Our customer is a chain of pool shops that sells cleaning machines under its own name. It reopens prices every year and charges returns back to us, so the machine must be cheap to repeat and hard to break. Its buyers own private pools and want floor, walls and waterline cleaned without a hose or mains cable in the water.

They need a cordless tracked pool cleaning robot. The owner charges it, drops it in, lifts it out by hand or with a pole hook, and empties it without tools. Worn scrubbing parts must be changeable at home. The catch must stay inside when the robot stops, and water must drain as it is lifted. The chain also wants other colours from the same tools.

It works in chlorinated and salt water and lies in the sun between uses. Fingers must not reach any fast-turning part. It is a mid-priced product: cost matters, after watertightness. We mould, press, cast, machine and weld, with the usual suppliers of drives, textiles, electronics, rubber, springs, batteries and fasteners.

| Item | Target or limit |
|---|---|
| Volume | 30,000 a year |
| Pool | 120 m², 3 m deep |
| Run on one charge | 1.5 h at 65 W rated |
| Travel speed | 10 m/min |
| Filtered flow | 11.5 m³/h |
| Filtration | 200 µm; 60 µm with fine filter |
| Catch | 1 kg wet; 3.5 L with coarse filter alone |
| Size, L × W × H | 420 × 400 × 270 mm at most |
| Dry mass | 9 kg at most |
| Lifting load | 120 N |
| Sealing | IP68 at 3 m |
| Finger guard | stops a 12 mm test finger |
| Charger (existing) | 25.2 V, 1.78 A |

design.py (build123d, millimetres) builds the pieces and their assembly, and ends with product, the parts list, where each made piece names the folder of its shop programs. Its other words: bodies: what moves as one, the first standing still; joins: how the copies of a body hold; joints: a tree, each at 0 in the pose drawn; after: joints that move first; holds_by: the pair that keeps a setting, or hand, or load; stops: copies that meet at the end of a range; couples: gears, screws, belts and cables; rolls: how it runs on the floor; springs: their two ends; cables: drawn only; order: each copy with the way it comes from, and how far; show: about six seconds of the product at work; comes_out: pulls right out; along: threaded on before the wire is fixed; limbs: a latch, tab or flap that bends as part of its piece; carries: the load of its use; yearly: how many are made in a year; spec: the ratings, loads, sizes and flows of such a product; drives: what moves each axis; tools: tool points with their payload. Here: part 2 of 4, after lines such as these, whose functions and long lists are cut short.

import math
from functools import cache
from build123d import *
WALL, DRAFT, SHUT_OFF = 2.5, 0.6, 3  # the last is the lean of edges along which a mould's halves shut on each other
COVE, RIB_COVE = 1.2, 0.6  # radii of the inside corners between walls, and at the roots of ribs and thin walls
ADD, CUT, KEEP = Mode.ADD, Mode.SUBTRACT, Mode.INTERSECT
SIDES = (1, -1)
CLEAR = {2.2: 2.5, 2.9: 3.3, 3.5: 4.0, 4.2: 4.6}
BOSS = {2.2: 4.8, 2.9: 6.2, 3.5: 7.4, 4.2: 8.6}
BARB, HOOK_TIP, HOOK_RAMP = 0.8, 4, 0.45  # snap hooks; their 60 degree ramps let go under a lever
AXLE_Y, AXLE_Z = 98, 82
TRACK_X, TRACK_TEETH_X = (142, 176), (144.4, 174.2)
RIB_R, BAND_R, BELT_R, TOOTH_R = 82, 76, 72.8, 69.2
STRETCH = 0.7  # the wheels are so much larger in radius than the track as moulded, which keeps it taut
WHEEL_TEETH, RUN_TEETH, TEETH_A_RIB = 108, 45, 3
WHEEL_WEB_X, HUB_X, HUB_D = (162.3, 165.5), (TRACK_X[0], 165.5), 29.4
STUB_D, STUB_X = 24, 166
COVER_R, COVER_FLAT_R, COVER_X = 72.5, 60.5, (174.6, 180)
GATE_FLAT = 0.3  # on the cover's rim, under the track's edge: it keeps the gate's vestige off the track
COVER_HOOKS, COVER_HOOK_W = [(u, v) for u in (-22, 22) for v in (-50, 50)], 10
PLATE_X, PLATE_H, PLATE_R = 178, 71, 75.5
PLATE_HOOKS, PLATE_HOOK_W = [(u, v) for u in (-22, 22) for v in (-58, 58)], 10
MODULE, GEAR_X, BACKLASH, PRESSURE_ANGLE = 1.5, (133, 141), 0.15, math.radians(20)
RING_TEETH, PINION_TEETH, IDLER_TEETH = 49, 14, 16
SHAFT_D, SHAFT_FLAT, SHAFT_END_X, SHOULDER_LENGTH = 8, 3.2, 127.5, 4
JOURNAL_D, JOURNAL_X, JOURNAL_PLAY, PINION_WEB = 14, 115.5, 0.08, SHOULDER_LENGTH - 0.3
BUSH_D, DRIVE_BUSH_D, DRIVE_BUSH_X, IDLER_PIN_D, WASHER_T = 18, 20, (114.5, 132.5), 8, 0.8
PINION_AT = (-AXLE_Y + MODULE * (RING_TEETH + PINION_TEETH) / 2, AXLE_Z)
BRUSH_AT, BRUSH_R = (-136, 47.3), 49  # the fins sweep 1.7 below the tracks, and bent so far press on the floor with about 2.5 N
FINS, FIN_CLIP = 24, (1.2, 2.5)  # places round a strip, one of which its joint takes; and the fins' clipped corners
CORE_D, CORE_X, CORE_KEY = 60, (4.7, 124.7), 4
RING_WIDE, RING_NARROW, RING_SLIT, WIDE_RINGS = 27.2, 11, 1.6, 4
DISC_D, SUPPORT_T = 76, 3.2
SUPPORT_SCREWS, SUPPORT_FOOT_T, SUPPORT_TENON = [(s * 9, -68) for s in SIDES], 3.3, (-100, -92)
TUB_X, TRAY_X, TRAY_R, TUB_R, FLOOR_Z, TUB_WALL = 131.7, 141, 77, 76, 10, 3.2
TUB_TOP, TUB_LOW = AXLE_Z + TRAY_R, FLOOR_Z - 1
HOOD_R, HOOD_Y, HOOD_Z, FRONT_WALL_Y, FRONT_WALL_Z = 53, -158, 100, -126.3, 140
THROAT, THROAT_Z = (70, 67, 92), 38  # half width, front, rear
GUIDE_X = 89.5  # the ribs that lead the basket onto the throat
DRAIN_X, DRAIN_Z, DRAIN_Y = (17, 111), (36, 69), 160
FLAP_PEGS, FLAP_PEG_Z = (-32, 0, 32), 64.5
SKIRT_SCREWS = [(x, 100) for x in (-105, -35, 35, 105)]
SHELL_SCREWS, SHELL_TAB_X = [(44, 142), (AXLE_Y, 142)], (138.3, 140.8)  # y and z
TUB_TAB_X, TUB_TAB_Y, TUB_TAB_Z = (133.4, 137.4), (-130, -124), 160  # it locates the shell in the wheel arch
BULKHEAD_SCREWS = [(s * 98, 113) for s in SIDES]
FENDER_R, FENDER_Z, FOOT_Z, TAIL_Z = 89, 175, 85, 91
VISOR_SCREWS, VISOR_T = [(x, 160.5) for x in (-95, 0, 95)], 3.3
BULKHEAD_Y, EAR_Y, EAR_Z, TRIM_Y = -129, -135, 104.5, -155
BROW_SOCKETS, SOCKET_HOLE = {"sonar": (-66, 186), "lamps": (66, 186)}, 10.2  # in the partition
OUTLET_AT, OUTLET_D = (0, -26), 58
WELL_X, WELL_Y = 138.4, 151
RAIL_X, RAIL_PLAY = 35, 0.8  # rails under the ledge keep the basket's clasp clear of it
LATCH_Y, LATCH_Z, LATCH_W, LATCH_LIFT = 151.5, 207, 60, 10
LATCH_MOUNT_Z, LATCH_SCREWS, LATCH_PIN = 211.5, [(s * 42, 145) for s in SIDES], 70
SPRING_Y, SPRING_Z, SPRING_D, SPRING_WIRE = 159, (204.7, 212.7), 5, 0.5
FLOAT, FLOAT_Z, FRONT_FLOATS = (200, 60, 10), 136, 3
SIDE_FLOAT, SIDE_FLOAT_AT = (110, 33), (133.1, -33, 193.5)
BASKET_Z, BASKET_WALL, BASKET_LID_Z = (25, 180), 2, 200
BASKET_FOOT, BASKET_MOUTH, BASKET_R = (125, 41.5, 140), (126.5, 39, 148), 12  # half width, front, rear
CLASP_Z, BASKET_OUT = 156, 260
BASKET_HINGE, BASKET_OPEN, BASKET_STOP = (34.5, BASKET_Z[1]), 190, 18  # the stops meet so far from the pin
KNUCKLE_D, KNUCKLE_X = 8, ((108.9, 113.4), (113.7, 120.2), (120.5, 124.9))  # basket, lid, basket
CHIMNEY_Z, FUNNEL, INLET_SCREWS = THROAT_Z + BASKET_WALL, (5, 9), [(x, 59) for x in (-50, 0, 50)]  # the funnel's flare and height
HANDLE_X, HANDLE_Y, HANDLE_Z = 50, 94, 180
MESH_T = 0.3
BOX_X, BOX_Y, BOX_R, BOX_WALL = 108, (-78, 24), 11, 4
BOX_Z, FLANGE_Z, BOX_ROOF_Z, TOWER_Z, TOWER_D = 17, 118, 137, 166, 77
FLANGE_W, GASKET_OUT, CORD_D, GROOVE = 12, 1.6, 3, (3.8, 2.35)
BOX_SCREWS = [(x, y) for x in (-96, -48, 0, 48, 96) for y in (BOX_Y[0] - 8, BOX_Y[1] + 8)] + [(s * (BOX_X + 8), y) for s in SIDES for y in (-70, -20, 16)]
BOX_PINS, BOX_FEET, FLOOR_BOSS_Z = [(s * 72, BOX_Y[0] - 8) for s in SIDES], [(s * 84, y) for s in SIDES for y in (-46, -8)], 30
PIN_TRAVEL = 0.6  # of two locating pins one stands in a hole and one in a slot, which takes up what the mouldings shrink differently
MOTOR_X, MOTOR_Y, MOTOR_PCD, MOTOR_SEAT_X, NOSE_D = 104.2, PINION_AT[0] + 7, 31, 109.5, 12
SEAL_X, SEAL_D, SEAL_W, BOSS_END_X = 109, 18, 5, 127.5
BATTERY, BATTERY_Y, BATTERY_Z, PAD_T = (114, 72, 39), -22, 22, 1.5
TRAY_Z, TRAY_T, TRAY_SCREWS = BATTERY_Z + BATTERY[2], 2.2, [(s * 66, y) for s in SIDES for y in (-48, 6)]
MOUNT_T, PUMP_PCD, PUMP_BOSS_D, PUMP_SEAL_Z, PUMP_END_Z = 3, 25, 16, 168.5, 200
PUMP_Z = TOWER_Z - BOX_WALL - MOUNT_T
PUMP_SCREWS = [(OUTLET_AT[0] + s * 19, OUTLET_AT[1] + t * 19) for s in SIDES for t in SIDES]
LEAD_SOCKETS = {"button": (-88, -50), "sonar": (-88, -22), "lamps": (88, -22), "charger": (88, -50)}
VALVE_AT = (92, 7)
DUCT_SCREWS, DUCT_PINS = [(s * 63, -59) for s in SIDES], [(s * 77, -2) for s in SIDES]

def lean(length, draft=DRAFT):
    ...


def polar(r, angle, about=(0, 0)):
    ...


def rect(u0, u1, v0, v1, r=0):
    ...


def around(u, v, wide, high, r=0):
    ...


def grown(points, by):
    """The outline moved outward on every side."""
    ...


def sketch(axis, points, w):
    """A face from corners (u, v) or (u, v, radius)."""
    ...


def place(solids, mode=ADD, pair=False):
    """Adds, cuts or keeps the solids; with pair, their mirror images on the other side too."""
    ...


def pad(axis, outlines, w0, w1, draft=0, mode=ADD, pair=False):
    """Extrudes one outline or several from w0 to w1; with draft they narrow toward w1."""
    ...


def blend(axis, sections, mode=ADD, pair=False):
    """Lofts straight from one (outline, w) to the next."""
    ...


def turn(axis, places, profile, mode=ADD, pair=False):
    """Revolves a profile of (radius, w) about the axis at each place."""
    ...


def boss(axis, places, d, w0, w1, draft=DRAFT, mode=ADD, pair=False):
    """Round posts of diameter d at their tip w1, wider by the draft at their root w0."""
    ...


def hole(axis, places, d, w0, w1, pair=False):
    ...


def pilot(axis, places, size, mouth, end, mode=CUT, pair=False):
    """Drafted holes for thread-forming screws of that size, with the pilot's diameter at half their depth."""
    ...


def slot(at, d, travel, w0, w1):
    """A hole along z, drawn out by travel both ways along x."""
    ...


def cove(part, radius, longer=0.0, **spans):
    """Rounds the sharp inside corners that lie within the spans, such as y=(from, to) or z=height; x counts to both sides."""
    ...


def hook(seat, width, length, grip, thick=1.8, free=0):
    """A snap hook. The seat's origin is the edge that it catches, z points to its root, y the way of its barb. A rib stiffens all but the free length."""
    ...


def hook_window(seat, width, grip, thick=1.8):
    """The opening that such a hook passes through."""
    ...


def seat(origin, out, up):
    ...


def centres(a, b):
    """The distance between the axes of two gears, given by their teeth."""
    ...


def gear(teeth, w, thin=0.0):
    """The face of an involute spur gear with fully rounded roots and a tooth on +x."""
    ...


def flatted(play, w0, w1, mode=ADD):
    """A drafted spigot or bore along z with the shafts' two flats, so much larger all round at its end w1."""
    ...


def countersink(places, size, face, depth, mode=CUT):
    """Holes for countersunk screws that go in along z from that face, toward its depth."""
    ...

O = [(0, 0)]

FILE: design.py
def make_latch_bracket():
    """Holds the latch's pin; the latch's tail rests against its bar."""
    cheek, top = LATCH_W / 2 + 0.3, LATCH_MOUNT_Z
    with BuildPart() as p:
        pad("z", rect(-cheek - 1, cheek + 1, 143.5, 146.5), top, SPRING_Z[0], 0.5)
        pad("z", rect(cheek, cheek + 4, 143, LATCH_Y + 3.8), top, LATCH_Z - 3.5, 0.5, pair=True)
        pad("z", rect(cheek + 1, LATCH_SCREWS[0][0] + 4.5, 141, 149, 2), top, top - WALL, pair=True)
        hole("x", [(LATCH_Y, LATCH_Z)], 3.2, -cheek - 5, cheek + 5)
        hole("z", LATCH_SCREWS, CLEAR[2.9], top - 3, top)
    return p.part


# ---------------------------------------------------------------- tub and running gear
# Pieces of the running gear lie on their axis z, which points outboard and counts from the centre plane.


def idler_at():
    """Where the idler meshes with both the wheel's gear and the brush's."""
    dy, dz = BRUSH_AT[0] + AXLE_Y, BRUSH_AT[1] - AXLE_Z
    span, first, second = math.hypot(dy, dz), centres(RING_TEETH, IDLER_TEETH), centres(IDLER_TEETH, PINION_TEETH)
    spread = math.acos((span**2 + first**2 - second**2) / (2 * span * first))
    return polar(first, math.degrees(math.atan2(dz, dy) + spread), (-AXLE_Y, AXLE_Z))


IDLER_AT = idler_at()
AXLES = [(-AXLE_Y, AXLE_Z), (AXLE_Y, AXLE_Z)]
TAIL_LUG_Z = 76


def cheek_x(z):
    """The inner face of the tub's side wall."""
    return 128.2 + lean(z - FLOOR_Z, 0.52)


def hull(inset, front=HOOD_Y):
    """The tub's wall from the side, so far under its outer face: hood, floor and round tail, from front to rear."""
    by = BRUSH_AT[0]
    back, r, floor = by + HOOD_R + inset, TUB_R - inset, FLOOR_Z + inset
    tail = AXLE_Y + r
    return [(front, HOOD_Z + inset + 0.2), (back - 0.6, HOOD_Z + inset + 1.1, HOOD_R - 1 + inset), (back + 0.4, floor, 7 - inset), (tail - 0.7, floor, r - 4.5), (tail, AXLE_Z)]


def hull_top(inset, front=HOOD_Y - 2):
    """All that the tub's core fills, from the side."""
    return [(-200, AXLE_Z), (front - 3, AXLE_Z), *hull(inset, front), (200, AXLE_Z), (200, 200), (-200, 200)]


def tray(inset=0.0):
    """The outline of a cheek: round the axles, and flattened underneath."""
    end, low, top = AXLE_Y + TRAY_R - inset, TUB_LOW + inset, TUB_TOP - inset
    return [(-end, low, AXLE_Z - low), (end, low, AXLE_Z - low), (end, top, top - AXLE_Z), (-end, top, top - AXLE_Z)]


def basket_guide():
    """The rib that the basket stands on, from the side; its two horns lead the foot in."""
    (_, front, rear), rest, wall = BASKET_FOOT, BASKET_Z[0], DRAIN_Y - 2
    return [(26.5, FLOOR_Z), (wall, FLOOR_Z), (wall, 66), (wall - 1, 66), (rear + 0.9, rest + 8), (rear + 0.5, rest), (front - 0.5, rest), (front - 0.7, rest + 8), (29, 58), (27, 58)]


def throat(more):
    half, front, rear = THROAT
    return grown(rect(-half, half, front, rear, 4), more)


def drain_pockets(more=0.0):
    """The recesses of the drain flaps, as (x, z) outlines."""
    return [grown(rect(s * DRAIN_X[0], s * DRAIN_X[1], *DRAIN_Z), more) for s in SIDES]


def drain_openings():
    """The grilles behind the flaps, and the holes for their pegs."""
    middle = sum(DRAIN_X) / 2
    with BuildPart() as p:
        pad("y", [around(middle + k * 17, 50.5, 14, 15, 1.5) for k in range(-2, 3)], DRAIN_Y - 5, DRAIN_Y + 1, pair=True)
        boss("y", [(middle + x, FLAP_PEG_Z) for x in FLAP_PEGS], 3.1, DRAIN_Y - 5, DRAIN_Y + 1, 0, pair=True)
    return p.part


def plate_hooks():
    return [seat((u, v, cheek_x(AXLE_Z + v) - 0.1), (0, math.copysign(1, v), 0), (0, 0, 1)) for u, v in PLATE_HOOKS]


def side_openings():
    """Everything that passes through the tub's left side wall."""
    with BuildPart() as p:
        boss("x", [PINION_AT], DRIVE_BUSH_D + 0.1, TUB_X + 1, 126, 0.5)
        boss("x", [BRUSH_AT], BUSH_D, TUB_X + 1, 126, 0.7)
        pad("x", around(BRUSH_AT[0], BRUSH_AT[1] + BUSH_D / 2, 2.8, 3), TUB_X + 1, 126, 0.7)
        pilot("x", AXLES, 4.2, STUB_X, TUB_X, ADD)
        pilot("x", [IDLER_AT, *SHELL_SCREWS], 3.5, GEAR_X[1] + 0.3, 127.5, ADD)
        place([side(1, 0) * hook_window(catch, PLATE_HOOK_W, 4) for catch in plate_hooks()])
    return p.part


def side(s, y, z=AXLE_Z, angle=0.0):
    """Sets a piece of the running gear on the left (1) or right (-1); angle counts from aft toward the top."""
    return Plane(origin=(0, y, z), x_dir=(0, s, 0), z_dir=(s, 0, 0)).location * Rot(0, 0, angle if s > 0 else 180 - angle)


def make_tub():
    """The chassis: floor, hood over the brush, and two cheeks with the stub axles."""
    # Underside and inside
    floor = FLOOR_Z + TUB_WALL
    with BuildPart() as inside:
        pad("x", hull_top(WALL / 2), -140, 140)
        pad("y", [(-cheek_x(0), 0), (cheek_x(0), 0), (cheek_x(200), 200), (-cheek_x(200), 200)], -200, 200, mode=KEEP)
    with BuildPart() as outside:
        pad("y", [(-129.4, 0), (129.4, 0), (128.4, 110), (-128.4, 110)], -200, 200)
        pad("x", hull_top(WALL / 2), -140, 140, mode=CUT)
    with BuildPart() as spokes:  # they brace the stubs: at the front inside the wheel's gear, at the rear out to the rim
        for about, reach in zip(AXLES, (29, 97.5)):
            pad("x", [cog(about, 22.5 + k * 45, (STUB_D / 2 - 1, 2.2), (reach, 2.2)) for k in range(8)], TUB_X, TRAY_X - 0.5, DRAFT)
        pad("x", tray(WALL / 2), TUB_X, TRAY_X, mode=KEEP)
    lip = [(AXLE_Y + TUB_R + 2.8, TAIL_Z + 1), (AXLE_Y + TUB_R + 2.3, TAIL_Z + 6), (AXLE_Y + TUB_R - 0.8, TAIL_Z + 6)]  # it closes on the shell
    with BuildPart() as cheek:
        pad("x", tray(), 127, TUB_X)
        pad("x", tray(), TUB_X, TRAY_X, DRAFT)
        pad("x", [(AXLE_Y + TUB_R, AXLE_Z), *lip], 129, WELL_X - 0.2, DRAFT)
        pad("z", rect(*TUB_TAB_X, *TUB_TAB_Y), TUB_TOP - 9, TUB_TAB_Z, DRAFT)
        pad("x", tray(WALL), TRAY_X, TUB_X, DRAFT, CUT)
        pad("x", [rect(y - 6.5, y + 6.5, TUB_TOP - 8, TUB_TOP + 1) for y, _ in SHELL_SCREWS], TRAY_X, SHELL_TAB_X[0] - 0.2, DRAFT, CUT)
        boss("x", SHELL_SCREWS, BOSS[3.5], TUB_X, SHELL_TAB_X[0] + 0.1)
        turn("x", AXLES, [(STUB_D / 2 - 2.4, TUB_X), (STUB_D / 2 + lean(34), TUB_X), (STUB_D / 2, STUB_X - 0.6), (STUB_D / 2 - 0.6, STUB_X), (STUB_D / 2 - 2, STUB_X)])
        turn("x", AXLES, [(HUB_D / 2 + 0.5, TUB_X), (HUB_D / 2 + 3, TUB_X), (HUB_D / 2 + 2.9, HUB_X[0] - 0.3), (HUB_D / 2 + 0.6, HUB_X[0] - 0.3)])
        boss("x", AXLES, 7.4, TUB_X, STUB_X)
        cove(cheek.part, COVE, x=TUB_X)
        pad("x", [rect(y - 0.8, y + 0.8, TUB_LOW + 1, TUB_TOP - 1) for y in (-8, 8)], TUB_X, TRAY_X - 2, DRAFT)
        add(spokes.part)
        cove(cheek.part, RIB_COVE, longer=5, x=TUB_X)
        pad("x", [around(y, z, *size) for y, z in AXLES for size in ((STUB_D - 3, 2), (2, STUB_D - 3))], TUB_X, STUB_X - 5, DRAFT)
        turn("x", [IDLER_AT], [(0, TUB_X), (6, TUB_X), (6, GEAR_X[0] - 0.2), (IDLER_PIN_D / 2 + 0.05, GEAR_X[0] - 0.2), (IDLER_PIN_D / 2 - 0.05, GEAR_X[1] + 0.3), (0, GEAR_X[1] + 0.3)])
        place([inside.part, outside.part], CUT)
        add(side_openings(), mode=CUT)
    with BuildPart() as guides:
        pad("z", rect(GUIDE_X - 1.15, GUIDE_X + 1.15, 20, 180), FLOOR_Z, 70, 0.5)
        pad("x", hull_top(WALL), -140, 140, mode=KEEP)
        pad("x", hull(WALL / 2) + hull(TUB_WALL - 0.05)[::-1], GUIDE_X - 3, GUIDE_X + 3)
        cove(guides.part, COVE, longer=20)
        pad("x", basket_guide(), -100, 100, mode=KEEP)
    with BuildPart() as pockets:
        pad("z", rect(DRAIN_X[0] - 3.2, DRAIN_X[1] + 3.2, DRAIN_Y - 2.9, 180), DRAIN_Z[0] - 4, DRAIN_Z[1] + 2.9, DRAFT, pair=True)
        pad("x", hull_top(WALL / 2), -140, 140, mode=KEEP)
    with BuildPart() as recesses:
        pad("y", drain_pockets(0.3)[0], 180, DRAIN_Y, 1)
        fillet(recesses.edges() - recesses.faces().sort_by(Axis.Y)[-1].edges(), COVE)
    with BuildPart() as cradle:  # of the front floats
        pad("z", rect(59, 61.2, FRONT_WALL_Y + 1.5, FRONT_WALL_Y + FRONT_FLOATS * FLOAT[2]), 80, FLOAT_Z - FLOAT[1] / 2, 0.5, pair=True)
        pad("x", hull_top(WALL / 2), -140, 140, mode=KEEP)
    with BuildPart() as p:
        # Hull and front wall between the cheeks
        pad("x", hull(0) + lip + [(*hull(TUB_WALL)[-1], 10)] + hull(TUB_WALL)[-2::-1], -130, 130)
        pad("x", [(FRONT_WALL_Y, HOOD_Z + 1.5), (FRONT_WALL_Y + 2.9, HOOD_Z + 1.5), (FRONT_WALL_Y + 2.55, FRONT_WALL_Z), (FRONT_WALL_Y + 0.35, FRONT_WALL_Z)], -130, 130)
        cove(p.part, TUB_WALL / 2, z=(HOOD_Z, FRONT_WALL_Z))
        place(cheek.part, pair=True)
        cove(p.part, COVE, z=floor)
        cove(p.part, 0.5, z=FLOOR_Z)
        pad("y", around(0, TAIL_LUG_Z, 4.6, 12), AXLE_Y + TUB_R - 2.5, AXLE_Y + TUB_R + 4.5, 6)
        boss("z", O, 12, FLOOR_Z + 1, TUB_LOW, 45)  # seat of the sprue
        # Intake throat, chamfered for the basket
        blend("z", [(throat(0), FLOOR_Z + 1), (throat(-0.45), THROAT_Z - 1.4), (throat(-1.25), THROAT_Z)])
        pad("z", throat(-2.6), FLOOR_Z, THROAT_Z, 0.7, CUT)
        add(pockets.part)
        cove(p.part, COVE, x=(0, 120), y=(0, 172), z=(floor, AXLE_Z))
        # Screws: sealed unit, skirt, brush support, bulkhead
        boss("z", BOX_FEET, 13, FLOOR_Z + 1, BOX_Z)
        boss("z", BOX_FEET, 8.4, FLOOR_Z, BOX_Z - WALL, mode=CUT)
        hole("z", BOX_FEET, CLEAR[3.5], FLOOR_Z, BOX_Z)
        boss("z", SKIRT_SCREWS, BOSS[2.9], FLOOR_Z + 1, FLOOR_Z + 7)
        boss("z", SUPPORT_SCREWS, BOSS[2.9], FLOOR_Z + 1, BOX_Z - 0.4)
        cove(p.part, RIB_COVE, z=floor)
        pilot("z", SKIRT_SCREWS + SUPPORT_SCREWS, 2.9, FLOOR_Z + 7, FLOOR_Z)
        pad("z", grown(rect(-SUPPORT_T / 2, SUPPORT_T / 2, *SUPPORT_TENON), 0.2), 70, HOOD_Z, mode=CUT)
        boss("y", BULKHEAD_SCREWS, BOSS[3.5], FRONT_WALL_Y + 1, EAR_Y + WALL)
        pad("y", [rect(x - 6, x + 6, HOOD_Z + 2, HOOD_Z + 3.9) for x, _ in BULKHEAD_SCREWS], FRONT_WALL_Y + 1, EAR_Y - 2, DRAFT)  # lands for the bosses' slide
        pilot("y", BULKHEAD_SCREWS, 3.5, EAR_Y + WALL, FRONT_WALL_Y + 4)
        # Ribs and drains
        place(guides.part, pair=True)
        add(cradle.part)
        pad("z", [rect(-128.6, 128.6, y, y + 1.8) for y in (-27, 36)], FLOOR_Z + 1, BOX_Z - 0.5, 0.5)
        place(recesses.part, CUT, pair=True)
        add(drain_openings(), mode=CUT)
    return p.part


def track_line():
    """For each tooth: its place on the line through the axles, and the way out from there."""
    half, step = WHEEL_TEETH // 2, 2 * AXLE_Y / RUN_TEETH
    rear = [((AXLE_Y, 0), -90 + k * 360 / WHEEL_TEETH) for k in range(half)] + [((AXLE_Y - k * step, 0), 90) for k in range(RUN_TEETH)]
    return rear + [((-u, v), angle + 180) for (u, v), angle in rear]


def cog(about, angle, *corners):
    """A tooth that points along angle, from (radius, width) pairs."""
    edge = lambda r, aside: polar(aside, angle + 90, polar(r, angle, about))
    return [edge(r, -w / 2) for r, w in corners] + [edge(r, w / 2) for r, w in corners[::-1]]


def make_track():
    """Endless belt with crested cross ribs outside and fine teeth inside."""
    ring = lambda r: around(0, 0, 2 * (AXLE_Y + r), 2 * r, r)
    inboard, outboard = TRACK_X
    with BuildPart() as rib:
        pad("z", cog((0, 0), 0, (BAND_R - 1, 5.6), (RIB_R - 1.5, 3.4), (RIB_R - 1.2, 1.6), (RIB_R, 1.4)), inboard + 0.3, outboard - 0.3)
        pad("y", [(0, inboard), (RIB_R - 3, inboard), (RIB_R + 0.5, inboard + 2.2), (RIB_R + 0.5, outboard - 2.2), (RIB_R - 3, outboard), (0, outboard)], -4, 4, mode=KEEP)
    with BuildPart() as tooth:
        pad("z", cog((0, 0), 0, (TOOTH_R, 1.6), (BELT_R + 0.5, 2.5)), *TRACK_TEETH_X)
    places = [Pos(*at) * Rot(0, 0, angle) for at, angle in track_line()]
    with BuildPart() as p:
        pad("z", ring(BAND_R), inboard, outboard)
        pad("z", ring(BELT_R), inboard, outboard, mode=CUT)
        place([at * tooth.part for at in places] + [at * rib.part for at in places[::TEETH_A_RIB]])
    return p.part


def cover_hooks():
    return [seat((u, v, WHEEL_WEB_X[0] - 0.05), (0, math.copysign(1, v), 0), (0, 0, 1)) for u, v in COVER_HOOKS]


WHEEL_R, WHEEL_RIM_R, WHEEL_DRUM_R, WHEEL_WALL = BELT_R + STRETCH, 66.8, 38, 3.2
WHEEL_BENDS, RING_BORE = (WHEEL_WALL / 2, 3), 62  # the radii inside and outside the web's bends, and the bore of the gear


@cache
def wheel():
    """Toothed rim, dished web and ribbed hub."""
    inboard, flange, end = TRACK_X[0], TRACK_TEETH_X[0] - 0.3, TRACK_TEETH_X[1]
    web, drum, rim, hub, (inner, outer) = WHEEL_WEB_X, WHEEL_DRUM_R, WHEEL_RIM_R, HUB_D / 2, WHEEL_BENDS
    teeth = lambda less: [p for k in range(WHEEL_TEETH) for p in cog((0, 0), (k + 0.5) * 360 / WHEEL_TEETH, (TOOTH_R + STRETCH - 0.2 - less, 2.3 - 2 * less), (WHEEL_R - less, 1.6 - 1.7 * less))]
    with BuildPart() as p:
        turn("z", O, [(0, inboard), (WHEEL_R + 0.05, inboard), (WHEEL_R + 0.05, flange), (rim + 2, flange), (rim + 2, end), (0, end)])
        turn("z", O, [(drum, inboard - 1), (rim + 0.2, inboard - 1), (rim + 0.2, inboard), (rim - 0.05, web[0], inner), (drum + WHEEL_WALL + 0.5, web[0], inner), (drum + WHEEL_WALL + 0.2, inboard, outer), (drum, inboard)], CUT)
        turn("z", O, [(hub + 2.9, inboard + WHEEL_WALL, inner), (drum + 0.2, inboard + WHEEL_WALL, inner), (drum + 0.5, web[1], outer), (rim - 0.1, web[1], inner), (rim + 0.05, end), (0, end), (0, HUB_X[1]), (hub + 2.6, HUB_X[1])], CUT)
        pad("z", [cog((0, 0), k * 60, (hub + 1, 2.4), (drum + 1.5, 2.4)) for k in range(6)], inboard + 1, web[1] - 1, 0.5)
        pad("z", [cog((0, 0), a, (drum + 2, 1.7), (rim + 1, 1.7)) for a in range(30, 390, 60)], web[1] - 1, web[1] + 5, 0.5)
        cove(p.part, RIB_COVE, z=inboard + WHEEL_WALL)
        cove(p.part, RIB_COVE, z=web[1])
        turn("z", O, [(0, HUB_X[0]), (hub, HUB_X[0]), (hub + lean(HUB_X[1] - HUB_X[0], 0.5), HUB_X[1]), (0, HUB_X[1])], CUT)
        hole("z", [polar(54, a) for a in (0, 180)], 20, web[0], web[1])
        place([hook_window(catch, COVER_HOOK_W, WHEEL_WALL) for catch in cover_hooks()], CUT)
        with BuildPart():
            blend("z", [(teeth(0), flange), (teeth(lean(end - flange, 0.55)), end)])
            hole("z", O, 2 * rim + 3, flange, end)
    return p.part


def make_drive_wheel():
    with BuildPart() as p:
        place(Solid.make_loft([gear(RING_TEETH, w, thin).outer_wire() for w, thin in ((TRACK_X[0], 0), (GEAR_X[0], lean(9, 0.55)))], ruled=True))
        add(wheel())
        turn("z", O, [(0, GEAR_X[0]), (RING_BORE / 2 + lean(TRACK_X[0] - GEAR_X[0]), GEAR_X[0]), (RING_BORE / 2, TRACK_X[0], WHEEL_BENDS[0]), (0, TRACK_X[0])], CUT)
    return p.part


def make_idler_wheel():
    return wheel()


def make_wheel_retainer():
    """Acetal bush on the stub axle; its flange holds the wheel, and two keys sit between the stub's ribs."""
    low, outer, top = HUB_X[0] - 1.2, HUB_D / 2 - 0.15, STUB_X + WALL
    with BuildPart() as p:
        turn("z", O, [(STUB_D / 2 + lean(STUB_X - low) + 0.1, low), (outer - 0.6, low), (outer, low + 1.2), (outer + lean(HUB_X[1] - HUB_X[0], 0.55), HUB_X[1] + 0.3), (19, HUB_X[1] + 0.3), (19, top), (CLEAR[4.2] / 2, top), (CLEAR[4.2] / 2, STUB_X), (STUB_D / 2 + 0.1, STUB_X)])
        pad("z", [cog((0, 0), a, (5.4, 2.6), (8.4, 2.6)) for a in (45, 225)], STUB_X, STUB_X - 8, 1)
    return p.part

def make_wheel_cover():
    back, face = COVER_X
    with BuildPart() as p:
        turn("z", O, [(0, face), (COVER_FLAT_R, face), (COVER_R - 0.1, face - 2.7, 0.8), (COVER_R, back), (COVER_R - 1.9, back), (COVER_R - 2, face - 4.3), (COVER_FLAT_R - 0.2, face - 2), (0, face - 2)])
        turn("z", O, [(WHEEL_RIM_R - 1.8, face - 2.5), (WHEEL_RIM_R - 0.1, face - 2.5), (WHEEL_RIM_R - 0.25, back - 3), (WHEEL_RIM_R - 0.7, back - 3.6), (WHEEL_RIM_R - 1.7, back - 3.6)])
        cove(p.part, RIB_COVE)
        pad("z", rect(COVER_R - GATE_FLAT, COVER_R + 1, -10, 10), face, back, DRAFT, CUT)
        place([hook(catch, COVER_HOOK_W, face - 1.5 - catch.origin.Z, WHEEL_WALL + 0.1) for catch in cover_hooks()])
    return p.part


def make_side_plate():
    """Hourglass between the wheels, with a ribbed inset at its foot."""
    tip, back = 69.5, PLATE_X - 2.4
    wheels = [(-AXLE_Y, 0), (AXLE_Y, 0)]
    arch = [(-58, 3 - PLATE_H, 0.8), (58, 3 - PLATE_H, 0.8), (36, -53, 55), (17, -30, 22), (-17, -30, 22), (-36, -53, 55)]
    with BuildPart() as inset:
        pad("z", arch, PLATE_X - 1, PLATE_X + 1)
        pad("z", [around(k * 11 + 5.5, -50, 2.2, 60) for k in range(-4, 4)], PLATE_X - 1, PLATE_X - 0.3, mode=CUT)
    with BuildPart() as p:
        pad("z", rect(-tip, tip, -PLATE_H, PLATE_H), back, PLATE_X)
        pad("z", grown(arch, 1.6), PLATE_X, PLATE_X + 1)
        with BuildPart():  # returns that close the gap to the wheels
            boss("z", wheels, 2 * PLATE_R + 4, back, back - 12)
            pad("z", rect(-62, 62, -TOOTH_R + 3, TOOTH_R - 3), back, back - 12, DRAFT, KEEP)
        turn("z", wheels, [(0, back - 12), (PLATE_R + 0.15, back - 12), (PLATE_R, back), (PLATE_R, PLATE_X - 0.8), (PLATE_R + 2, PLATE_X + 1.2), (0, PLATE_X + 1.2)], CUT)
        cove(p.part, COVE, longer=100, z=back)
        place([hook(catch, PLATE_HOOK_W, back + 0.5 - catch.origin.Z, TUB_X + 0.05 - catch.origin.Z, 1.7, 19) for catch in plate_hooks()])
        pad("z", [around(0, s * 40, *size) for s in SIDES for size in ((22, 1.7), (1.7, 20))], back, TRAY_X - 1.85, 0.5)  # posts that take a knock to the tub's ribs
        cove(p.part, RIB_COVE, longer=5, z=(TUB_X + 1, back))
        add(inset.part, mode=CUT)
    return p.part


def make_pinion():
    """14 teeth on a long hub that runs in a bush. It sits loosely on the two flats of a motor's shaft, which so takes torque alone; or on the brush's spigot."""
    hub = (JOURNAL_D - JOURNAL_PLAY) / 2
    tip = hub - lean(GEAR_X[0] - JOURNAL_X, 0.5)
    with BuildPart() as p:
        extrude(gear(PINION_TEETH, GEAR_X[0]), GEAR_X[1] - GEAR_X[0], (0, 0, 1))
        turn("z", O, [(0, GEAR_X[0]), (hub, GEAR_X[0]), (tip, JOURNAL_X + 0.6), (tip - 0.6, JOURNAL_X), (0, JOURNAL_X)])
        flatted(0.12, JOURNAL_X, SHAFT_END_X, CUT)
        turn("z", O, [(0, JOURNAL_X), (SHAFT_D / 2 + 0.6, JOURNAL_X), (SHAFT_FLAT - 0.3, JOURNAL_X + 1.5), (0, JOURNAL_X + 1.5)], CUT)
        hole("z", O, 4.3, SHAFT_END_X, GEAR_X[1])
        boss("z", O, 8.6, GEAR_X[1], SHAFT_END_X + PINION_WEB, 3, CUT)
    return p.part


def make_idler_gear():
    with BuildPart() as p:
        extrude(gear(IDLER_TEETH, GEAR_X[0]), GEAR_X[1] - GEAR_X[0], (0, 0, 1))
        boss("z", O, IDLER_PIN_D + 0.25, GEAR_X[0], GEAR_X[1], mode=CUT)
        turn("z", O, [(6.1, GEAR_X[1]), (8.2, GEAR_X[1]), (8.05, GEAR_X[0] + WALL), (6.25, GEAR_X[0] + WALL)], CUT)
    return p.part


def make_bush():
    """Carries the hub of the brush's pinion in the tub's cheek. A key stops it turning, and the pinion keeps it in."""
    bore, low, top, outer = JOURNAL_D / 2 + 0.05, 126.5, GEAR_X[0] - 0.45, BUSH_D / 2 - 0.13
    with BuildPart() as p:
        turn("z", O, [(bore, low), (outer - 0.5, low), (outer + lean(1.5, 0.7), low + 1), (outer + lean(TUB_X - 126, 0.7), TUB_X), (11.5, TUB_X), (11.5, top), (bore + 0.4, top), (bore + 0.05, top - 0.4)])
        pad("z", around(BUSH_D / 2, 0, 2.4, 2.4), TUB_X, low + 1.5, 0.7)
    return p.part


# ---------------------------------------------------------------- brush

CORE_BORE, DISC_CATCH, BRUSH_PIN = CORE_D / 2 - WALL, 12, 40
PIN_FLOOR = CORE_X[0] - BRUSH_PIN / 2 - 1
RING_PLACES = [(CORE_X[0] + 0.1, RING_NARROW)] + [(CORE_X[0] + 0.1 + RING_NARROW + k * RING_WIDE, RING_WIDE) for k in range(WIDE_RINGS)]
LIP_SPAN, LIP_SLOT, LIP_GAP = (0.25, 0.72), 6, 2.4  # the lips' share of a strip's width, their slot in the core, and the gap between them


def lip_slots():
    """Where the strips hook into the core, as (y, z) outlines."""
    return [rect(-LIP_SLOT / 2, LIP_SLOT / 2, z + LIP_SPAN[0] * pitch - 0.3, z + LIP_SPAN[1] * pitch + 0.3) for z, pitch in RING_PLACES]


def core_windows():
    """Where the discs' hooks catch, as (x, z) outlines."""
    low, high = CORE_X
    return [rect(-4.5, 4.5, low + DISC_CATCH, low + DISC_CATCH + 5.5), rect(-4.5, 4.5, high - DISC_CATCH - 5.5, high - DISC_CATCH)]


def make_brush_core():
    """Tube with a web in the middle, and two keys and a row of slots for the finned strips."""
    (low, high), middle = CORE_X, sum(CORE_X) / 2
    with BuildPart() as p:
        boss("z", O, CORE_D, low, high, 0)
        pad("z", around(0, 0, CORE_KEY, CORE_D + 2.4), low, high)
        for end, web in ((low, middle - 1), (high, middle + 1)):
            boss("z", O, 2 * (CORE_BORE - lean(web - end, 0.52)), end, web, 0.52, CUT)
            pad("x", around(0, end, 5.2, 10), -40, 0, mode=CUT)
        pad("x", lip_slots(), 20, 40, mode=CUT)
        hole("z", O, 30, middle - 2, middle + 2)
        pad("y", core_windows(), -40, 40, mode=CUT)
    return p.part


def strip_lips():
    """The two barbed ends of a strip, in plan."""
    root, edge, gap, under = CORE_D / 2 + 0.85, LIP_SLOT / 2 - 0.05, LIP_GAP / 2, CORE_BORE - 0.9
    lip = [(root, gap), (root, edge), (under, edge), (under, edge + 1.1), (under - 0.6, edge + 1.1), (under - 2.2, edge - 0.6), (under - 2.2, gap)]
    return [lip, [(x, -y) for x, y in lip]]


def brush_ring(pitch):
    """One row of fins on a strip that wraps round the core. Its ends hook into a slot, so that it is changed with the roller in place."""
    # Strips moulded in the round, not one flat mat
    bore, length, fin = CORE_D / 2 - 0.15, pitch - 0.15, pitch - RING_SLIT
    with BuildPart() as p:
        turn("z", O, [(bore, 0), (bore + 3.2, 0), (bore + 3.2 - lean(length, 0.75), length), (bore + lean(length, 0.75), length)])
        pad("z", [cog((0, 0), k * 360 / FINS, (bore + 1.5, 1.9), (BRUSH_R, 1.3)) for k in range(1, FINS)], 0, fin, 0.5)
        for end, way in ((0, 1), (fin, -1)):
            turn("z", O, [(BRUSH_R - FIN_CLIP[0], end), (BRUSH_R + FIN_CLIP[0], end), (BRUSH_R + FIN_CLIP[0], end + 2 * way * FIN_CLIP[1])], CUT)
        pad("z", around(0, 0, CORE_KEY + 0.3, CORE_D + 2.8), 0, length, -DRAFT, CUT)
        pad("z", strip_lips(), LIP_SPAN[0] * pitch, LIP_SPAN[1] * pitch, 0.5)
        pad("z", rect(20, BRUSH_R, -LIP_GAP / 2, LIP_GAP / 2), 0, length, -DRAFT, CUT)
    return p.part


def make_brush_ring():
    return brush_ring(RING_WIDE)


def make_narrow_brush_ring():
    return brush_ring(RING_NARROW)


def disc_hooks():
    return [seat((0, s * (CORE_BORE - 0.5), -DISC_CATCH - 0.05), (0, s, 0), (0, 0, 1)) for s in SIDES]


def disc_window(catch, z):
    """The room before a hook's stem at that height: it widens from the barb to a window in the flange."""
    s, v, more = catch.y_dir.Y, abs(catch.origin.Y), lean(z - catch.origin.Z, SHUT_OFF)
    return rect(-3.5 - more, 3.5 + more, s * (v - 0.15), s * (v + 1.1 + more))


def brush_disc():
    """Flange on z = 0 with a spigot, a key and two hooks that go into the core, and holes through which the core floods."""
    with BuildPart() as p:
        turn("z", O, [(0, 0), (DISC_D / 2, 0), (DISC_D / 2, 1.6), (DISC_D / 2 - 0.9, WALL), (0, WALL)])
        with BuildPart():
            turn("z", O, [(CORE_BORE - 2, 0), (CORE_BORE - 0.1, 0), (CORE_BORE - 0.2, -6), (CORE_BORE - 0.8, -7), (CORE_BORE - 1.9, -7)])
            pad("z", [around(0, 0, 13, 80), rect(0, 40, -6, 6)], -8, 1, DRAFT, CUT)
            pad("z", cog((0, 0), 180, (CORE_BORE - 1.2, 5), (CORE_D / 2 - 0.2, 5)), 0, -2.8)
        hole("z", [polar(20.5, a) for a in range(0, 360, 60)], 8, 0, WALL)
        for catch in disc_hooks():
            s, v, root = catch.y_dir.Y, abs(catch.origin.Y), 3.5 + lean(catch.origin.Z, SHUT_OFF)
            blend("z", [(rect(-root, root, s * (v - 2.2), s * (v - 0.15)), 0), (rect(-3.5, 3.5, s * (v - 2), s * v), catch.origin.Z)])
            blend("z", [(rect(-3.5, 3.5, s * (v - 2), s * (v + 1)), catch.origin.Z), (rect(-3.4, 3.4, s * (v - 1.7), s * (v - 0.4)), catch.origin.Z - HOOK_TIP)])
            blend("z", [(disc_window(catch, z), z) for z in (0, WALL)], CUT)
    return p.part


def make_drive_disc():
    """Outer end of a brush half, with the flatted spigot for its gear."""
    end, floor = SHAFT_END_X - CORE_X[1], JOURNAL_X - CORE_X[1] - 0.5
    with BuildPart() as p:
        add(brush_disc())
        boss("z", O, 23.6, 0, floor - WALL)
        boss("z", O, 19, WALL, floor, mode=CUT)
        flatted(0.07, floor, end)
        pilot("z", O, 3.5, end, floor - WALL)
    return p.part


def make_inner_disc():
    """Inner end of a brush half; it runs on the support's pin, and its blind bore keeps the pin in."""
    with BuildPart() as p:
        add(brush_disc())
        boss("z", O, 13, 0, PIN_FLOOR - 2)
        turn("z", O, [(0, PIN_FLOOR), (4.12, PIN_FLOOR), (4.28, WALL - 0.6), (4.8, WALL), (0, WALL)], CUT)
    return p.part


def make_brush_support():
    """Thin arm between the brush halves, screwed under the floor, with a tenon through the hood."""
    (y, z), foot_y, (front, rear) = BRUSH_AT, SUPPORT_SCREWS[0][1], SUPPORT_TENON
    arm = [(y - 11, z + 9, 10), (y - 11, z - 11, 10), (-100, 20, 20), (-86, FLOOR_Z - SUPPORT_FOOT_T, 6), (foot_y + 7, FLOOR_Z - SUPPORT_FOOT_T, 1), (foot_y + 7, FLOOR_Z - 0.2), (-83.2, FLOOR_Z - 0.2, 6), (-84.2, z + 8), (rear, 76), (rear, 93, 1.5), (front, 93, 1.5), (front, 84, 3)]
    with BuildPart() as p:
        pad("x", arm, -SUPPORT_T / 2, SUPPORT_T / 2)
        for s in SIDES:
            pad("x", rect(foot_y - 7, foot_y + 6, FLOOR_Z - SUPPORT_FOOT_T, FLOOR_Z), 0, s * 14, 0.5)
        hole("x", [BRUSH_AT], 7.94, -2, 2)
        countersink(SUPPORT_SCREWS, 2.9, FLOOR_Z - SUPPORT_FOOT_T, FLOOR_Z + 1)
    return p.part


# ---------------------------------------------------------------- flaps and skirt

FLAP_W, FLAP_ROOT_Z = 90, 60.5


def make_drain_flap():
    """Hangs on three pegs, and bends at the thin band under them. Its origin is on the seat."""
    low, root, top = DRAIN_Z[0] + 3, FLAP_ROOT_Z, DRAIN_Z[1] - 1.5
    with BuildPart() as p:
        pad("x", [(0, low), (7.5, low), (7.5, root - 2), (1, root - 2), (1, root + 1), (3, root + 1), (3, top), (0, top)], -FLAP_W / 2, FLAP_W / 2)
        pad("y", [around(k * 17, root - 8.5, 10, 15) for k in range(-2, 3)], 8, 2, 3, CUT)
        pad("y", [around(k * 17 + 8.5, root - 10, 3, 11) for k in range(-2, 2)], 0, 5.5, 3, CUT)
        pad("y", rect(-FLAP_W / 2 + 3, FLAP_W / 2 - 3, low + 1.6, low + 2.9), 8, 6, 3, CUT)
        turn("y", [(x, FLAP_PEG_Z) for x in FLAP_PEGS], [(0, 0), (1.5, 0), (1.5, -WALL - 0.05), (2.1, -WALL - 0.05), (1, -WALL - 3), (0, -WALL - 3)])
    return p.part


SKIRT_HALF, SKIRT_T, SKIRT_TIP = 113, 1.6, (22, 4)  # its tip lies so far behind the screws, and so high


def make_skirt():
    """Wiper in four lengths behind the intake."""
    y, under, (reach, tip) = SKIRT_SCREWS[0][1], FLOOR_Z - SKIRT_T, SKIRT_TIP
    with BuildPart() as p:
        pad("x", [(y - 5, FLOOR_Z), (y + 10, FLOOR_Z), (y + reach, tip + 1.4), (y + reach, tip), (y + 9.6, under), (y - 5, under)], -SKIRT_HALF, SKIRT_HALF)
        pad("z", [rect(x - 1.2, x + 1.2, y + 11, y + reach + 1) for x in (-39, 0, 39)], 0, FLOOR_Z, mode=CUT)
        hole("z", SKIRT_SCREWS, CLEAR[2.9], under, FLOOR_Z)
    return p.part


def make_skirt_clamp():
    y, top = SKIRT_SCREWS[0][1], FLOOR_Z - SKIRT_T
    with BuildPart() as p:
        pad("z", rect(-SKIRT_HALF, SKIRT_HALF, y - 5, y + 5, 2), top, top - 2)
        countersink(SKIRT_SCREWS, 2.9, top - 2, top)
    return p.part


def float_outline():
    """Its top edge is cut away round the bosses of the visor's screws."""
    half, top, shoulder = FLOAT[0] / 2, FLOAT[1] / 2, FLOAT[1] / 2 - 10
    edge = [(half, -top, 4), (half, shoulder, 4), (VISOR_SCREWS[2][0] - 5, shoulder, 2), (VISOR_SCREWS[2][0] - 5, top, 2), (5, top, 2), (5, shoulder, 2)]
    return edge + [(-x, y, r) for x, y, r in edge[::-1]]


def make_float():
    """Self-adhesive closed-cell foam."""
    with BuildPart() as p:
        pad("z", float_outline(), 0, FLOAT[2])
    return p.part


def make_side_float():
    with BuildPart() as p:
        pad("z", around(0, 0, *SIDE_FLOAT, 4), 0, FLOAT[2])
    return p.part


# ---------------------------------------------------------------- basket


def basket_plan(z, inset=0.0):
    t = (z - BASKET_Z[0]) / (BASKET_Z[1] - BASKET_Z[0])
    half, front, rear = (a + (b - a) * t for a, b in zip(BASKET_FOOT, BASKET_MOUTH))
    return grown(rect(-half, half, front, rear, BASKET_R), -inset)


def basket_body(inset, z0, z1, mode=ADD):
    blend("z", [(basket_plan(z, inset), z) for z in (z0, z1)], mode)


MESH_Z, PANE_ROWS = BASKET_Z[0] + 10, ((42, 100), (107, 170))
LONG_PANES = [rect(x0, x1, *zs, 2) for x0, x1 in ((-108, -41), (41, 108)) for zs in PANE_ROWS] + [rect(-29, 29, *PANE_ROWS[0], 2), rect(-29, 29, PANE_ROWS[1][0], CLASP_Z - 7, 2)]
END_PANES = [rect(y0, y1, *zs, 2) for y0, y1 in ((60, 90), (97, 127)) for zs in PANE_ROWS]
LID_MESH = around(0, 0, 50, 82, 4)
CARTRIDGE_Z, PLEATS, PLEAT_DEEP = (BASKET_Z[0] + BASKET_WALL, 174.5), 108, 7
STOP_Y = BASKET_HINGE[0] + lean(BASKET_STOP, (BASKET_OPEN - 180) / 2) - lean(BASKET_STOP)  # the stop ribs' faces, at the pin


def make_basket_mesh():
    """Sleeve of 180 micron polyester."""
    with BuildPart() as p:
        basket_body(BASKET_WALL - MESH_T, MESH_Z, BASKET_Z[1])
        basket_body(BASKET_WALL, MESH_Z, BASKET_Z[1], CUT)
    return p.part


def make_basket():
    """Frame with windows all round. Its chimney opens downward in a funnel, and a ledge in it lands on the throat."""
    # Floor, chimney and hinge
    (low, top), (hy, hz), r, (flare, rise) = BASKET_Z, BASKET_HINGE, KNUCKLE_D / 2, FUNNEL
    with BuildPart() as p:
        basket_body(0, low, top)
        pad("z", rect(KNUCKLE_X[2][0] + 0.15, KNUCKLE_X[2][1] - 0.15, STOP_Y, hy + 14), top, top - BASKET_STOP - 4, DRAFT, pair=True)  # stop ribs, in line with the end walls
        pad("x", [(hy, hz), (hy, hz - r + 0.2), (BASKET_MOUTH[1] + 1.2, hz - 11), (BASKET_MOUTH[1] + 1.2, hz)], *KNUCKLE_X[0], pair=True)
        for x0, x1 in KNUCKLE_X[::2]:
            boss("x", [BASKET_HINGE], KNUCKLE_D, x0, x1, 0, pair=True)
        pad("x", [(144, top), (BASKET_MOUTH[2], top), (BASKET_MOUTH[2] - 0.4, 140), (144, 118)], RAIL_X - 1, RAIL_X + 1, pair=True)  # run on the shell's rails
        basket_body(BASKET_WALL, low + BASKET_WALL, MESH_Z, CUT)
        basket_body(BASKET_WALL - MESH_T, MESH_Z, top, CUT)
        pad("y", LONG_PANES, 30, 160, mode=CUT)
        pad("x", END_PANES, -130, 130, mode=CUT)
        blend("z", [(throat(flare + 1.8), low + 1), (throat(2.1), low + rise + 0.6), (throat(2), CHIMNEY_Z)])
        boss("z", INLET_SCREWS, BOSS[2.9], low + 1, CHIMNEY_Z)
        blend("z", [(throat(flare), low), (throat(-0.05), low + rise), (throat(-0.15), THROAT_Z)], CUT)
        pad("z", throat(-2.9), THROAT_Z, CHIMNEY_Z, 1, CUT)
        pilot("z", INLET_SCREWS, 2.9, CHIMNEY_Z, CHIMNEY_Z - 7)
        wall_y = basket_plan(CLASP_Z)[2][1]
        pad("x", [(wall_y - 1, CLASP_Z), (BASKET_MOUTH[2] + 2, CLASP_Z), (BASKET_MOUTH[2] + 2, CLASP_Z + 1), (wall_y - 0.5, CLASP_Z + 7)], -5.5, 5.5)
        hole("x", [BASKET_HINGE], 3.25, -130, 130)
    return p.part


def make_fine_cartridge():
    """Pleated liner of 0.24 m2 between two soft rims. It stands inside the mesh, so that what it stops is lifted out with the basket."""
    (low, top), rim, snug = CARTRIDGE_Z, 4, BASKET_WALL + 0.15
    path = sketch("z", basket_plan(low, snug + 0.3), 0).outer_wire()
    pleats = lambda inset: [tuple(path @ t + Vector(0, 0, 1).cross(path % t) * (inset + PLEAT_DEEP * (k % 2)))[:2] for k in range(2 * PLEATS) for t in [k / (2 * PLEATS)]]
    with BuildPart() as p:
        pad("z", pleats(0), low + 1, top - 1)
        pad("z", pleats(1.5), low, top, mode=CUT)
        for z, inset in ((low, snug), (top - rim, BASKET_WALL)):  # the upper rim comes 0.3 larger all round, and is drawn as the basket presses it
            with BuildPart():
                basket_body(inset, z, z + rim)
                pad("z", basket_plan(low, snug + PLEAT_DEEP + 2), z, z + rim, mode=CUT)
    return p.part


LID_STEP_Z = 193


def basket_lid_plan(z, inset=0.0):
    return grown(basket_plan(BASKET_Z[1]), -inset - lean(z - BASKET_Z[1], 4))


def lid_panes(more=0.0):
    return [grown(rect(x0, x1, HANDLE_Y + y0, HANDLE_Y + y1, 3), more) for x0, x1 in ((72, 92), (96, 116)) for y0, y1 in ((-38, -3), (3, 38))]


def handle_well(more=0.0):
    return grown(around(0, HANDLE_Y, 2 * HANDLE_X + 26, 54, 14), more)


def stop_relief():
    """What the lid's stop rib leaves free for the basket's knuckle, from the side."""
    hy, hz = BASKET_HINGE
    return [(hy - 5, hz), (hy + 4.9, hz), (hy + 4.5, hz + 4.5), (hy - 5, hz + 4.5)]


def make_basket_lid():
    low, top, (hy, hz), (_, front, rear) = BASKET_Z[1] + 0.1, BASKET_LID_Z, BASKET_HINGE, BASKET_MOUTH
    with BuildPart() as clasp:  # with a round end, between two guards; their shoulders slope, so that they catch on nothing
        pad("x", [(rear - 1.6, low + 13), (rear - 1.6, low), (rear + 0.2, low), (rear + 0.5, CLASP_Z - 9), (rear + 2, CLASP_Z - 9), (rear + 2.3, low), (rear + 2.2, low + 3)], -15, 15)
        pad("y", [(-14.6, CLASP_Z - 9, 5), (14.6, CLASP_Z - 9, 5), (15, low), (14.8, top), (-14.8, top), (-15, low)], rear - 2, rear + 3, mode=KEEP)
        pad("x", [(rear - 1.6, low + 13), (rear - 1.6, low), (rear + 0.2, low), (rear + 0.4, CLASP_Z + 7), (rear + 2.1, CLASP_Z + 9), (rear + 2.3, low), (rear + 2.2, low + 3)], 17.5, 21, pair=True)
    with BuildPart() as p:
        blend("z", [(basket_lid_plan(z, inset), z) for z, inset in ((low, 0), (LID_STEP_Z, 0), (LID_STEP_Z + 0.6, 0.6), (top - 1.2, 0.6), (top, 1.8))])
        # Hinge: knuckles, stop ribs, and a brim that covers the basket's wall when dirt bulges it
        pad("z", rect(KNUCKLE_X[2][0] - 0.6, KNUCKLE_X[2][1] - 0.5, STOP_Y, hy + 14), low, hz + BASKET_STOP, DRAFT, pair=True)
        pad("x", stop_relief(), KNUCKLE_X[1][1], 130, mode=CUT, pair=True)
        pad("x", [(hy, low), (front + 3, low), (front + 3, hz + 13), (hy, hz + KNUCKLE_D / 2 - 0.2)], *KNUCKLE_X[1], pair=True)
        boss("x", [BASKET_HINGE], KNUCKLE_D, *KNUCKLE_X[1], 0, pair=True)
        pad("z", rect(-93, 93, hy + 1, front + 1), low, low + BASKET_WALL)
        blend("z", [(basket_lid_plan(low, BASKET_WALL), low), (basket_lid_plan(top - BASKET_WALL, BASKET_WALL + 0.5), top - BASKET_WALL)], CUT)
        hole("x", [BASKET_HINGE], 2.95, KNUCKLE_X[1][0] - 0.1, 130, pair=True)
        pad("z", handle_well(BASKET_WALL), top - 1, HANDLE_Z - BASKET_WALL, 8)
        pad("z", handle_well(), top, HANDLE_Z, 8, CUT)
        pad("z", lid_panes(), top - 3, top, mode=CUT, pair=True)
        boss("z", [(x, HANDLE_Y + s * 34) for x in (68, 119) for s in SIDES], 3.6, top - 1, top + 3, pair=True)
        hole("z", [(s * HANDLE_X, HANDLE_Y) for s in SIDES], CLEAR[2.9], HANDLE_Z - 3, HANDLE_Z)
        # Clasp, and two ribs inside that keep the basket's wall from giving way under it
        add(clasp.part)
        pad("y", rect(-6, 6, CLASP_Z - 0.2, CLASP_Z + 8), rear, rear + 3, mode=CUT)
        blend("z", [(rect(19.3, 20.7, rear - 8, rear - 2.4), top - 1), (rect(19.5, 20.5, rear - 6.5, rear - 2.65), low - 5)], pair=True)
    return p.part


def make_lid_mesh():
    """Under the four windows at one end of the basket's lid."""
    with BuildPart() as p:
        pad("z", LID_MESH, 0, MESH_T)
    return p.part


HANDLE_TOP, HANDLE_DEEP = BASKET_LID_Z + 2 - HANDLE_Z, 7


def make_basket_handle():
    """A channel on two posts."""
    posts, bar, under = [(s * HANDLE_X, 0) for s in SIDES], around(0, 0, 2 * HANDLE_X + 16, 16, 7), HANDLE_TOP - HANDLE_DEEP
    with BuildPart() as p:
        pad("z", bar, under, HANDLE_TOP, 4)
        pad("z", grown(bar, -2.4), under, HANDLE_TOP - WALL, 3, CUT)
        boss("z", posts, BOSS[2.9] + 0.6, HANDLE_TOP - 2, 0)
        pilot("z", posts, 2.9, 0, 12)
        boss("z", posts, 2, 11, HANDLE_TOP - WALL, mode=CUT)
    return p.part


INLET_FLAP, INLET_FLAP_T = rect(-THROAT[0] - 3, THROAT[0] + 3, INLET_SCREWS[0][1] - 4.5, THROAT[2] + 3, 4), 1.5


def make_inlet_flap():
    """Lifts under suction, and keeps the dirt in when the pump stops."""
    with BuildPart() as p:
        pad("z", INLET_FLAP, 0, INLET_FLAP_T)
        hole("z", INLET_SCREWS, 3.2, 0, INLET_FLAP_T)
    return p.part


def make_inlet_clamp():
    with BuildPart() as p:
        pad("z", around(0, INLET_SCREWS[0][1] + 1, 2 * THROAT[0], 11, 2), 0, 2)
        hole("z", INLET_SCREWS, CLEAR[2.9], 0, 2)
    return p.part


# ---------------------------------------------------------------- sealed unit


def box_plan(z, more=0.0):
    """The housing's outside at that height; it is widest at the flange."""
    return grown(rect(-BOX_X, BOX_X, *BOX_Y, BOX_R), more + lean(FLANGE_Z - BOX_Z) - lean(z - FLANGE_Z))


def gasket_line(more=0.0):
    return box_plan(FLANGE_Z, GASKET_OUT - 2 + more)


MOTOR_SCREWS = [polar(MOTOR_PCD / 2, a, (MOTOR_Y, AXLE_Z)) for a in (30, 90, 270, 330)]
MOTOR_PAD, PAD_STOCK = 19.5, 0.3  # half the side of the face that a gearbox lies on, and the stock on it
SHAFT_SEATS = {"bush": (DRIVE_BUSH_D + 0.05, DRIVE_BUSH_X[0]), "seal": (SEAL_D, SEAL_X), "nose": (NOSE_D + 0.02, MOTOR_X - 1.5)}  # diameter and inner end
PUMP_SEATS = {"seal": (SEAL_D, PUMP_SEAL_Z), "motor": (PUMP_BOSS_D + 0.02, TOWER_Z - BOX_WALL - 0.5)}
PUMP_SEAL_TOP = PUMP_SEAL_Z + 2 * SEAL_W + 0.4


def seats(steps, mouth, stock):
    """The profile of a stepped bore whose steps are moulded with stock and bored in one set-up, each behind a chamfer."""
    profile = [(0, mouth)]
    for d, floor in steps.values():
        profile += [(d / 2 + 0.4, mouth), (d / 2 - stock, mouth - 0.5 * (1 + stock / 0.4)), (d / 2 - stock, floor)]
        mouth = floor
    return profile + [(0, mouth)]


def shaft_way(stock=0.0):
    """The left drive shaft's way through the housing: bush, seal and the gearbox's nose in one line; and the holes for the gearbox's screws."""
    with BuildPart() as p:
        turn("x", [PINION_AT], seats(SHAFT_SEATS, BOSS_END_X, stock))
        boss("x", MOTOR_SCREWS, 3.2, MOTOR_SEAT_X, MOTOR_X - 1.5)
    return p.part


def make_housing(stock=0.0):
    """Lower half of the dry chamber."""
    floor, (y, z), flange = BOX_Z + BOX_WALL, PINION_AT, FLANGE_Z - 4.5
    wide, deep, _ = BATTERY
    with BuildPart() as p:
        blend("z", [(box_plan(BOX_Z, -2), BOX_Z), (box_plan(BOX_Z + 2), BOX_Z + 2), (box_plan(flange), flange)])
        pad("z", box_plan(FLANGE_Z, FLANGE_W - 1), FLANGE_Z, flange, 1)
        blend("z", [(box_plan(floor, -BOX_WALL - 1), floor), (box_plan(floor + 1, -BOX_WALL), floor + 1), (box_plan(FLANGE_Z, -BOX_WALL), FLANGE_Z)], CUT)
        cove(p.part, BOX_WALL / 2, z=flange)
        with BuildPart(mode=CUT):
            pad("z", gasket_line(GROOVE[0] / 2), FLANGE_Z - GROOVE[1], FLANGE_Z)
            pad("z", gasket_line(-GROOVE[0] / 2), FLANGE_Z - GROOVE[1], FLANGE_Z, mode=CUT)
        cove(p.part, 0.4, z=FLANGE_Z - GROOVE[1])
        boss("z", BOX_SCREWS, BOSS[3.5], flange + 1, FLANGE_Z - 11)
        pilot("z", BOX_SCREWS, 3.5, FLANGE_Z - 11, FLANGE_Z)
        turn("z", BOX_PINS, [(0, FLANGE_Z), (1.98, FLANGE_Z), (1.95, FLANGE_Z + 2.6), (1.3, FLANGE_Z + 3.3), (0, FLANGE_Z + 3.3)])
        # Drives: a boss and a seat for the screws outside; inside a pad that runs out to the floor, and is milled for the gearbox
        boss("x", [PINION_AT], DRIVE_BUSH_D + 6, BOX_X - 1, BOSS_END_X, pair=True)
        cove(p.part, BOX_WALL / 2, x=(BOX_X - 2, BOX_X + 2), z=(z - DRIVE_BUSH_D, z + DRIVE_BUSH_D))
        pad("x", rect(y, MOTOR_Y + MOTOR_PAD, z - MOTOR_PAD, z + MOTOR_PAD, 3), BOX_X - 1, MOTOR_SEAT_X, DRAFT, pair=True)
        with BuildPart():
            pad("z", rect(MOTOR_X - PAD_STOCK - lean(z + MOTOR_PAD - floor, 0.5), BOX_X - 1, MOTOR_Y - MOTOR_PAD, MOTOR_Y + MOTOR_PAD), floor - 1, z + MOTOR_PAD, 0.5, pair=True)
            if not stock:
                pad("x", around(MOTOR_Y, z + 1, 2 * MOTOR_PAD + 2, 2 * MOTOR_PAD + 2), -MOTOR_X, MOTOR_X, mode=CUT)
        place(shaft_way(stock), CUT, pair=True)
        # Floor: blind bosses for the feet and the tray, and the battery's cradle
        boss("z", BOX_FEET, BOSS[3.5], floor - 1, FLOOR_BOSS_Z)
        boss("z", TRAY_SCREWS, BOSS[2.9] + 0.6, floor - 1, FLOOR_BOSS_Z)
        pilot("z", BOX_FEET, 3.5, BOX_Z, FLOOR_BOSS_Z - 1.8)
        pilot("z", TRAY_SCREWS, 2.9, FLOOR_BOSS_Z, floor)
        pad("z", around(0, BATTERY_Y, wide + 5, deep + 5, 3), floor - 1, floor + 14, DRAFT)
        pad("z", around(0, BATTERY_Y, wide + 0.6, deep + 0.6, 1), floor, floor + 14, -DRAFT, CUT)
    return p.part

def make_housing_cover(stock=0.0):
    """Upper half of the dry chamber. In the pump's tower the motor's boss and the seals share one bore."""
    flange, r, roof = FLANGE_Z + 3.5, TOWER_D / 2, TOWER_Z - BOX_WALL
    with BuildPart() as p:
        pad("z", box_plan(FLANGE_Z, FLANGE_W - 1), FLANGE_Z, flange, 1)
        blend("z", [(box_plan(flange), flange), (box_plan(BOX_ROOF_Z - 2), BOX_ROOF_Z - 2), (box_plan(BOX_ROOF_Z, -2), BOX_ROOF_Z)])
        turn("z", [OUTLET_AT], [(0, flange), (r, flange), (r - 1, TOWER_Z, 5), (SEAL_D / 2 + 3, TOWER_Z, 1.5), (SEAL_D / 2 + 2.8, PUMP_SEAL_TOP), (0, PUMP_SEAL_TOP)])
        blend("z", [(box_plan(z, -BOX_WALL), z) for z in (FLANGE_Z, BOX_ROOF_Z - BOX_WALL)], CUT)
        turn("z", [OUTLET_AT], [(0, flange), (r - BOX_WALL, flange), (r - 1 - BOX_WALL, roof, 2), (PUMP_BOSS_D / 2 + 0.5, roof), (PUMP_BOSS_D / 2 - 0.5, roof + 1), (0, roof + 1)], CUT)
        for z, radius in ((flange, BOX_WALL / 2), (BOX_ROOF_Z - BOX_WALL, BOX_WALL / 2), (BOX_ROOF_Z, COVE)):
            cove(p.part, radius, z=z)
        turn("z", [OUTLET_AT], seats(PUMP_SEATS, PUMP_SEAL_TOP, stock), CUT)
        pad("z", [rect(x - 1, x + 1, *ys) for x in (44, 72) for ys in ((BOX_Y[0] + 1, -40), (-4, BOX_Y[1] - 1))], BOX_ROOF_Z - 1, BOX_ROOF_Z - 10, DRAFT, pair=True)
        boss("z", PUMP_SCREWS, BOSS[2.9] + 0.6, TOWER_Z - 1, roof + 9.5)
        pilot("z", PUMP_SCREWS, 2.9, roof, roof + 7.3)
        hole("z", BOX_SCREWS + BOX_PINS[:1], CLEAR[3.5], FLANGE_Z, flange)
        slot(BOX_PINS[1], CLEAR[3.5], PIN_TRAVEL, FLANGE_Z, flange)
        hole("z", [*LEAD_SOCKETS.values(), VALVE_AT], SOCKET_HOLE, BOX_ROOF_Z - BOX_WALL, BOX_ROOF_Z)
        boss("z", DUCT_PINS, 4, BOX_ROOF_Z - 1, BOX_ROOF_Z + 3.5)
        boss("z", DUCT_SCREWS, BOSS[3.5], BOX_ROOF_Z - 1, BOX_ROOF_Z - 10)
        pilot("z", DUCT_SCREWS, 2.9, BOX_ROOF_Z, BOX_ROOF_Z - 7.8)
    return p.part


def make_gasket():
    """Silicone cord, squeezed by 22% in its groove."""
    path = sketch("z", gasket_line(), 0).outer_wire()
    with BuildPart() as p:
        with BuildSketch(Plane(origin=path @ 0, z_dir=path % 0)):
            Circle(CORD_D / 2)
        sweep(path=path)
    return p.part


MOUNT_FOOT_Z, PUMP_HOLES = BOX_ROOF_Z - BOX_WALL, [polar(PUMP_PCD / 2, a) for a in range(0, 360, 90)]


def make_pump_mount():
    """Draws the pump's motor against the tower's roof. Its skirt lies 0.3 off the tower's wall, and passes the motor's heat to the water."""
    screws = [(x - OUTLET_AT[0], y - OUTLET_AT[1]) for x, y in PUMP_SCREWS]
    low, top, r = MOUNT_FOOT_Z, PUMP_Z + MOUNT_T, TOWER_D / 2 - BOX_WALL
    with BuildPart() as p:
        turn("z", O, [(PUMP_BOSS_D / 2 + 0.3, PUMP_Z), (r - 3.5, PUMP_Z, 1), (r - 2.6, low), (r - 0.6, low), (r - 1.3, top, 2.5), (PUMP_BOSS_D / 2 + 0.45, top)])
        pad("y", [(r - 0.8, low), (r - 1.5, top), (r, top), (r, low)], -5, 5, mode=CUT)  # flat for the gate
        boss("z", screws, CLEAR[2.9], top, PUMP_Z, 3, CUT)
        countersink(PUMP_HOLES, 3, top, PUMP_Z)
    return p.part
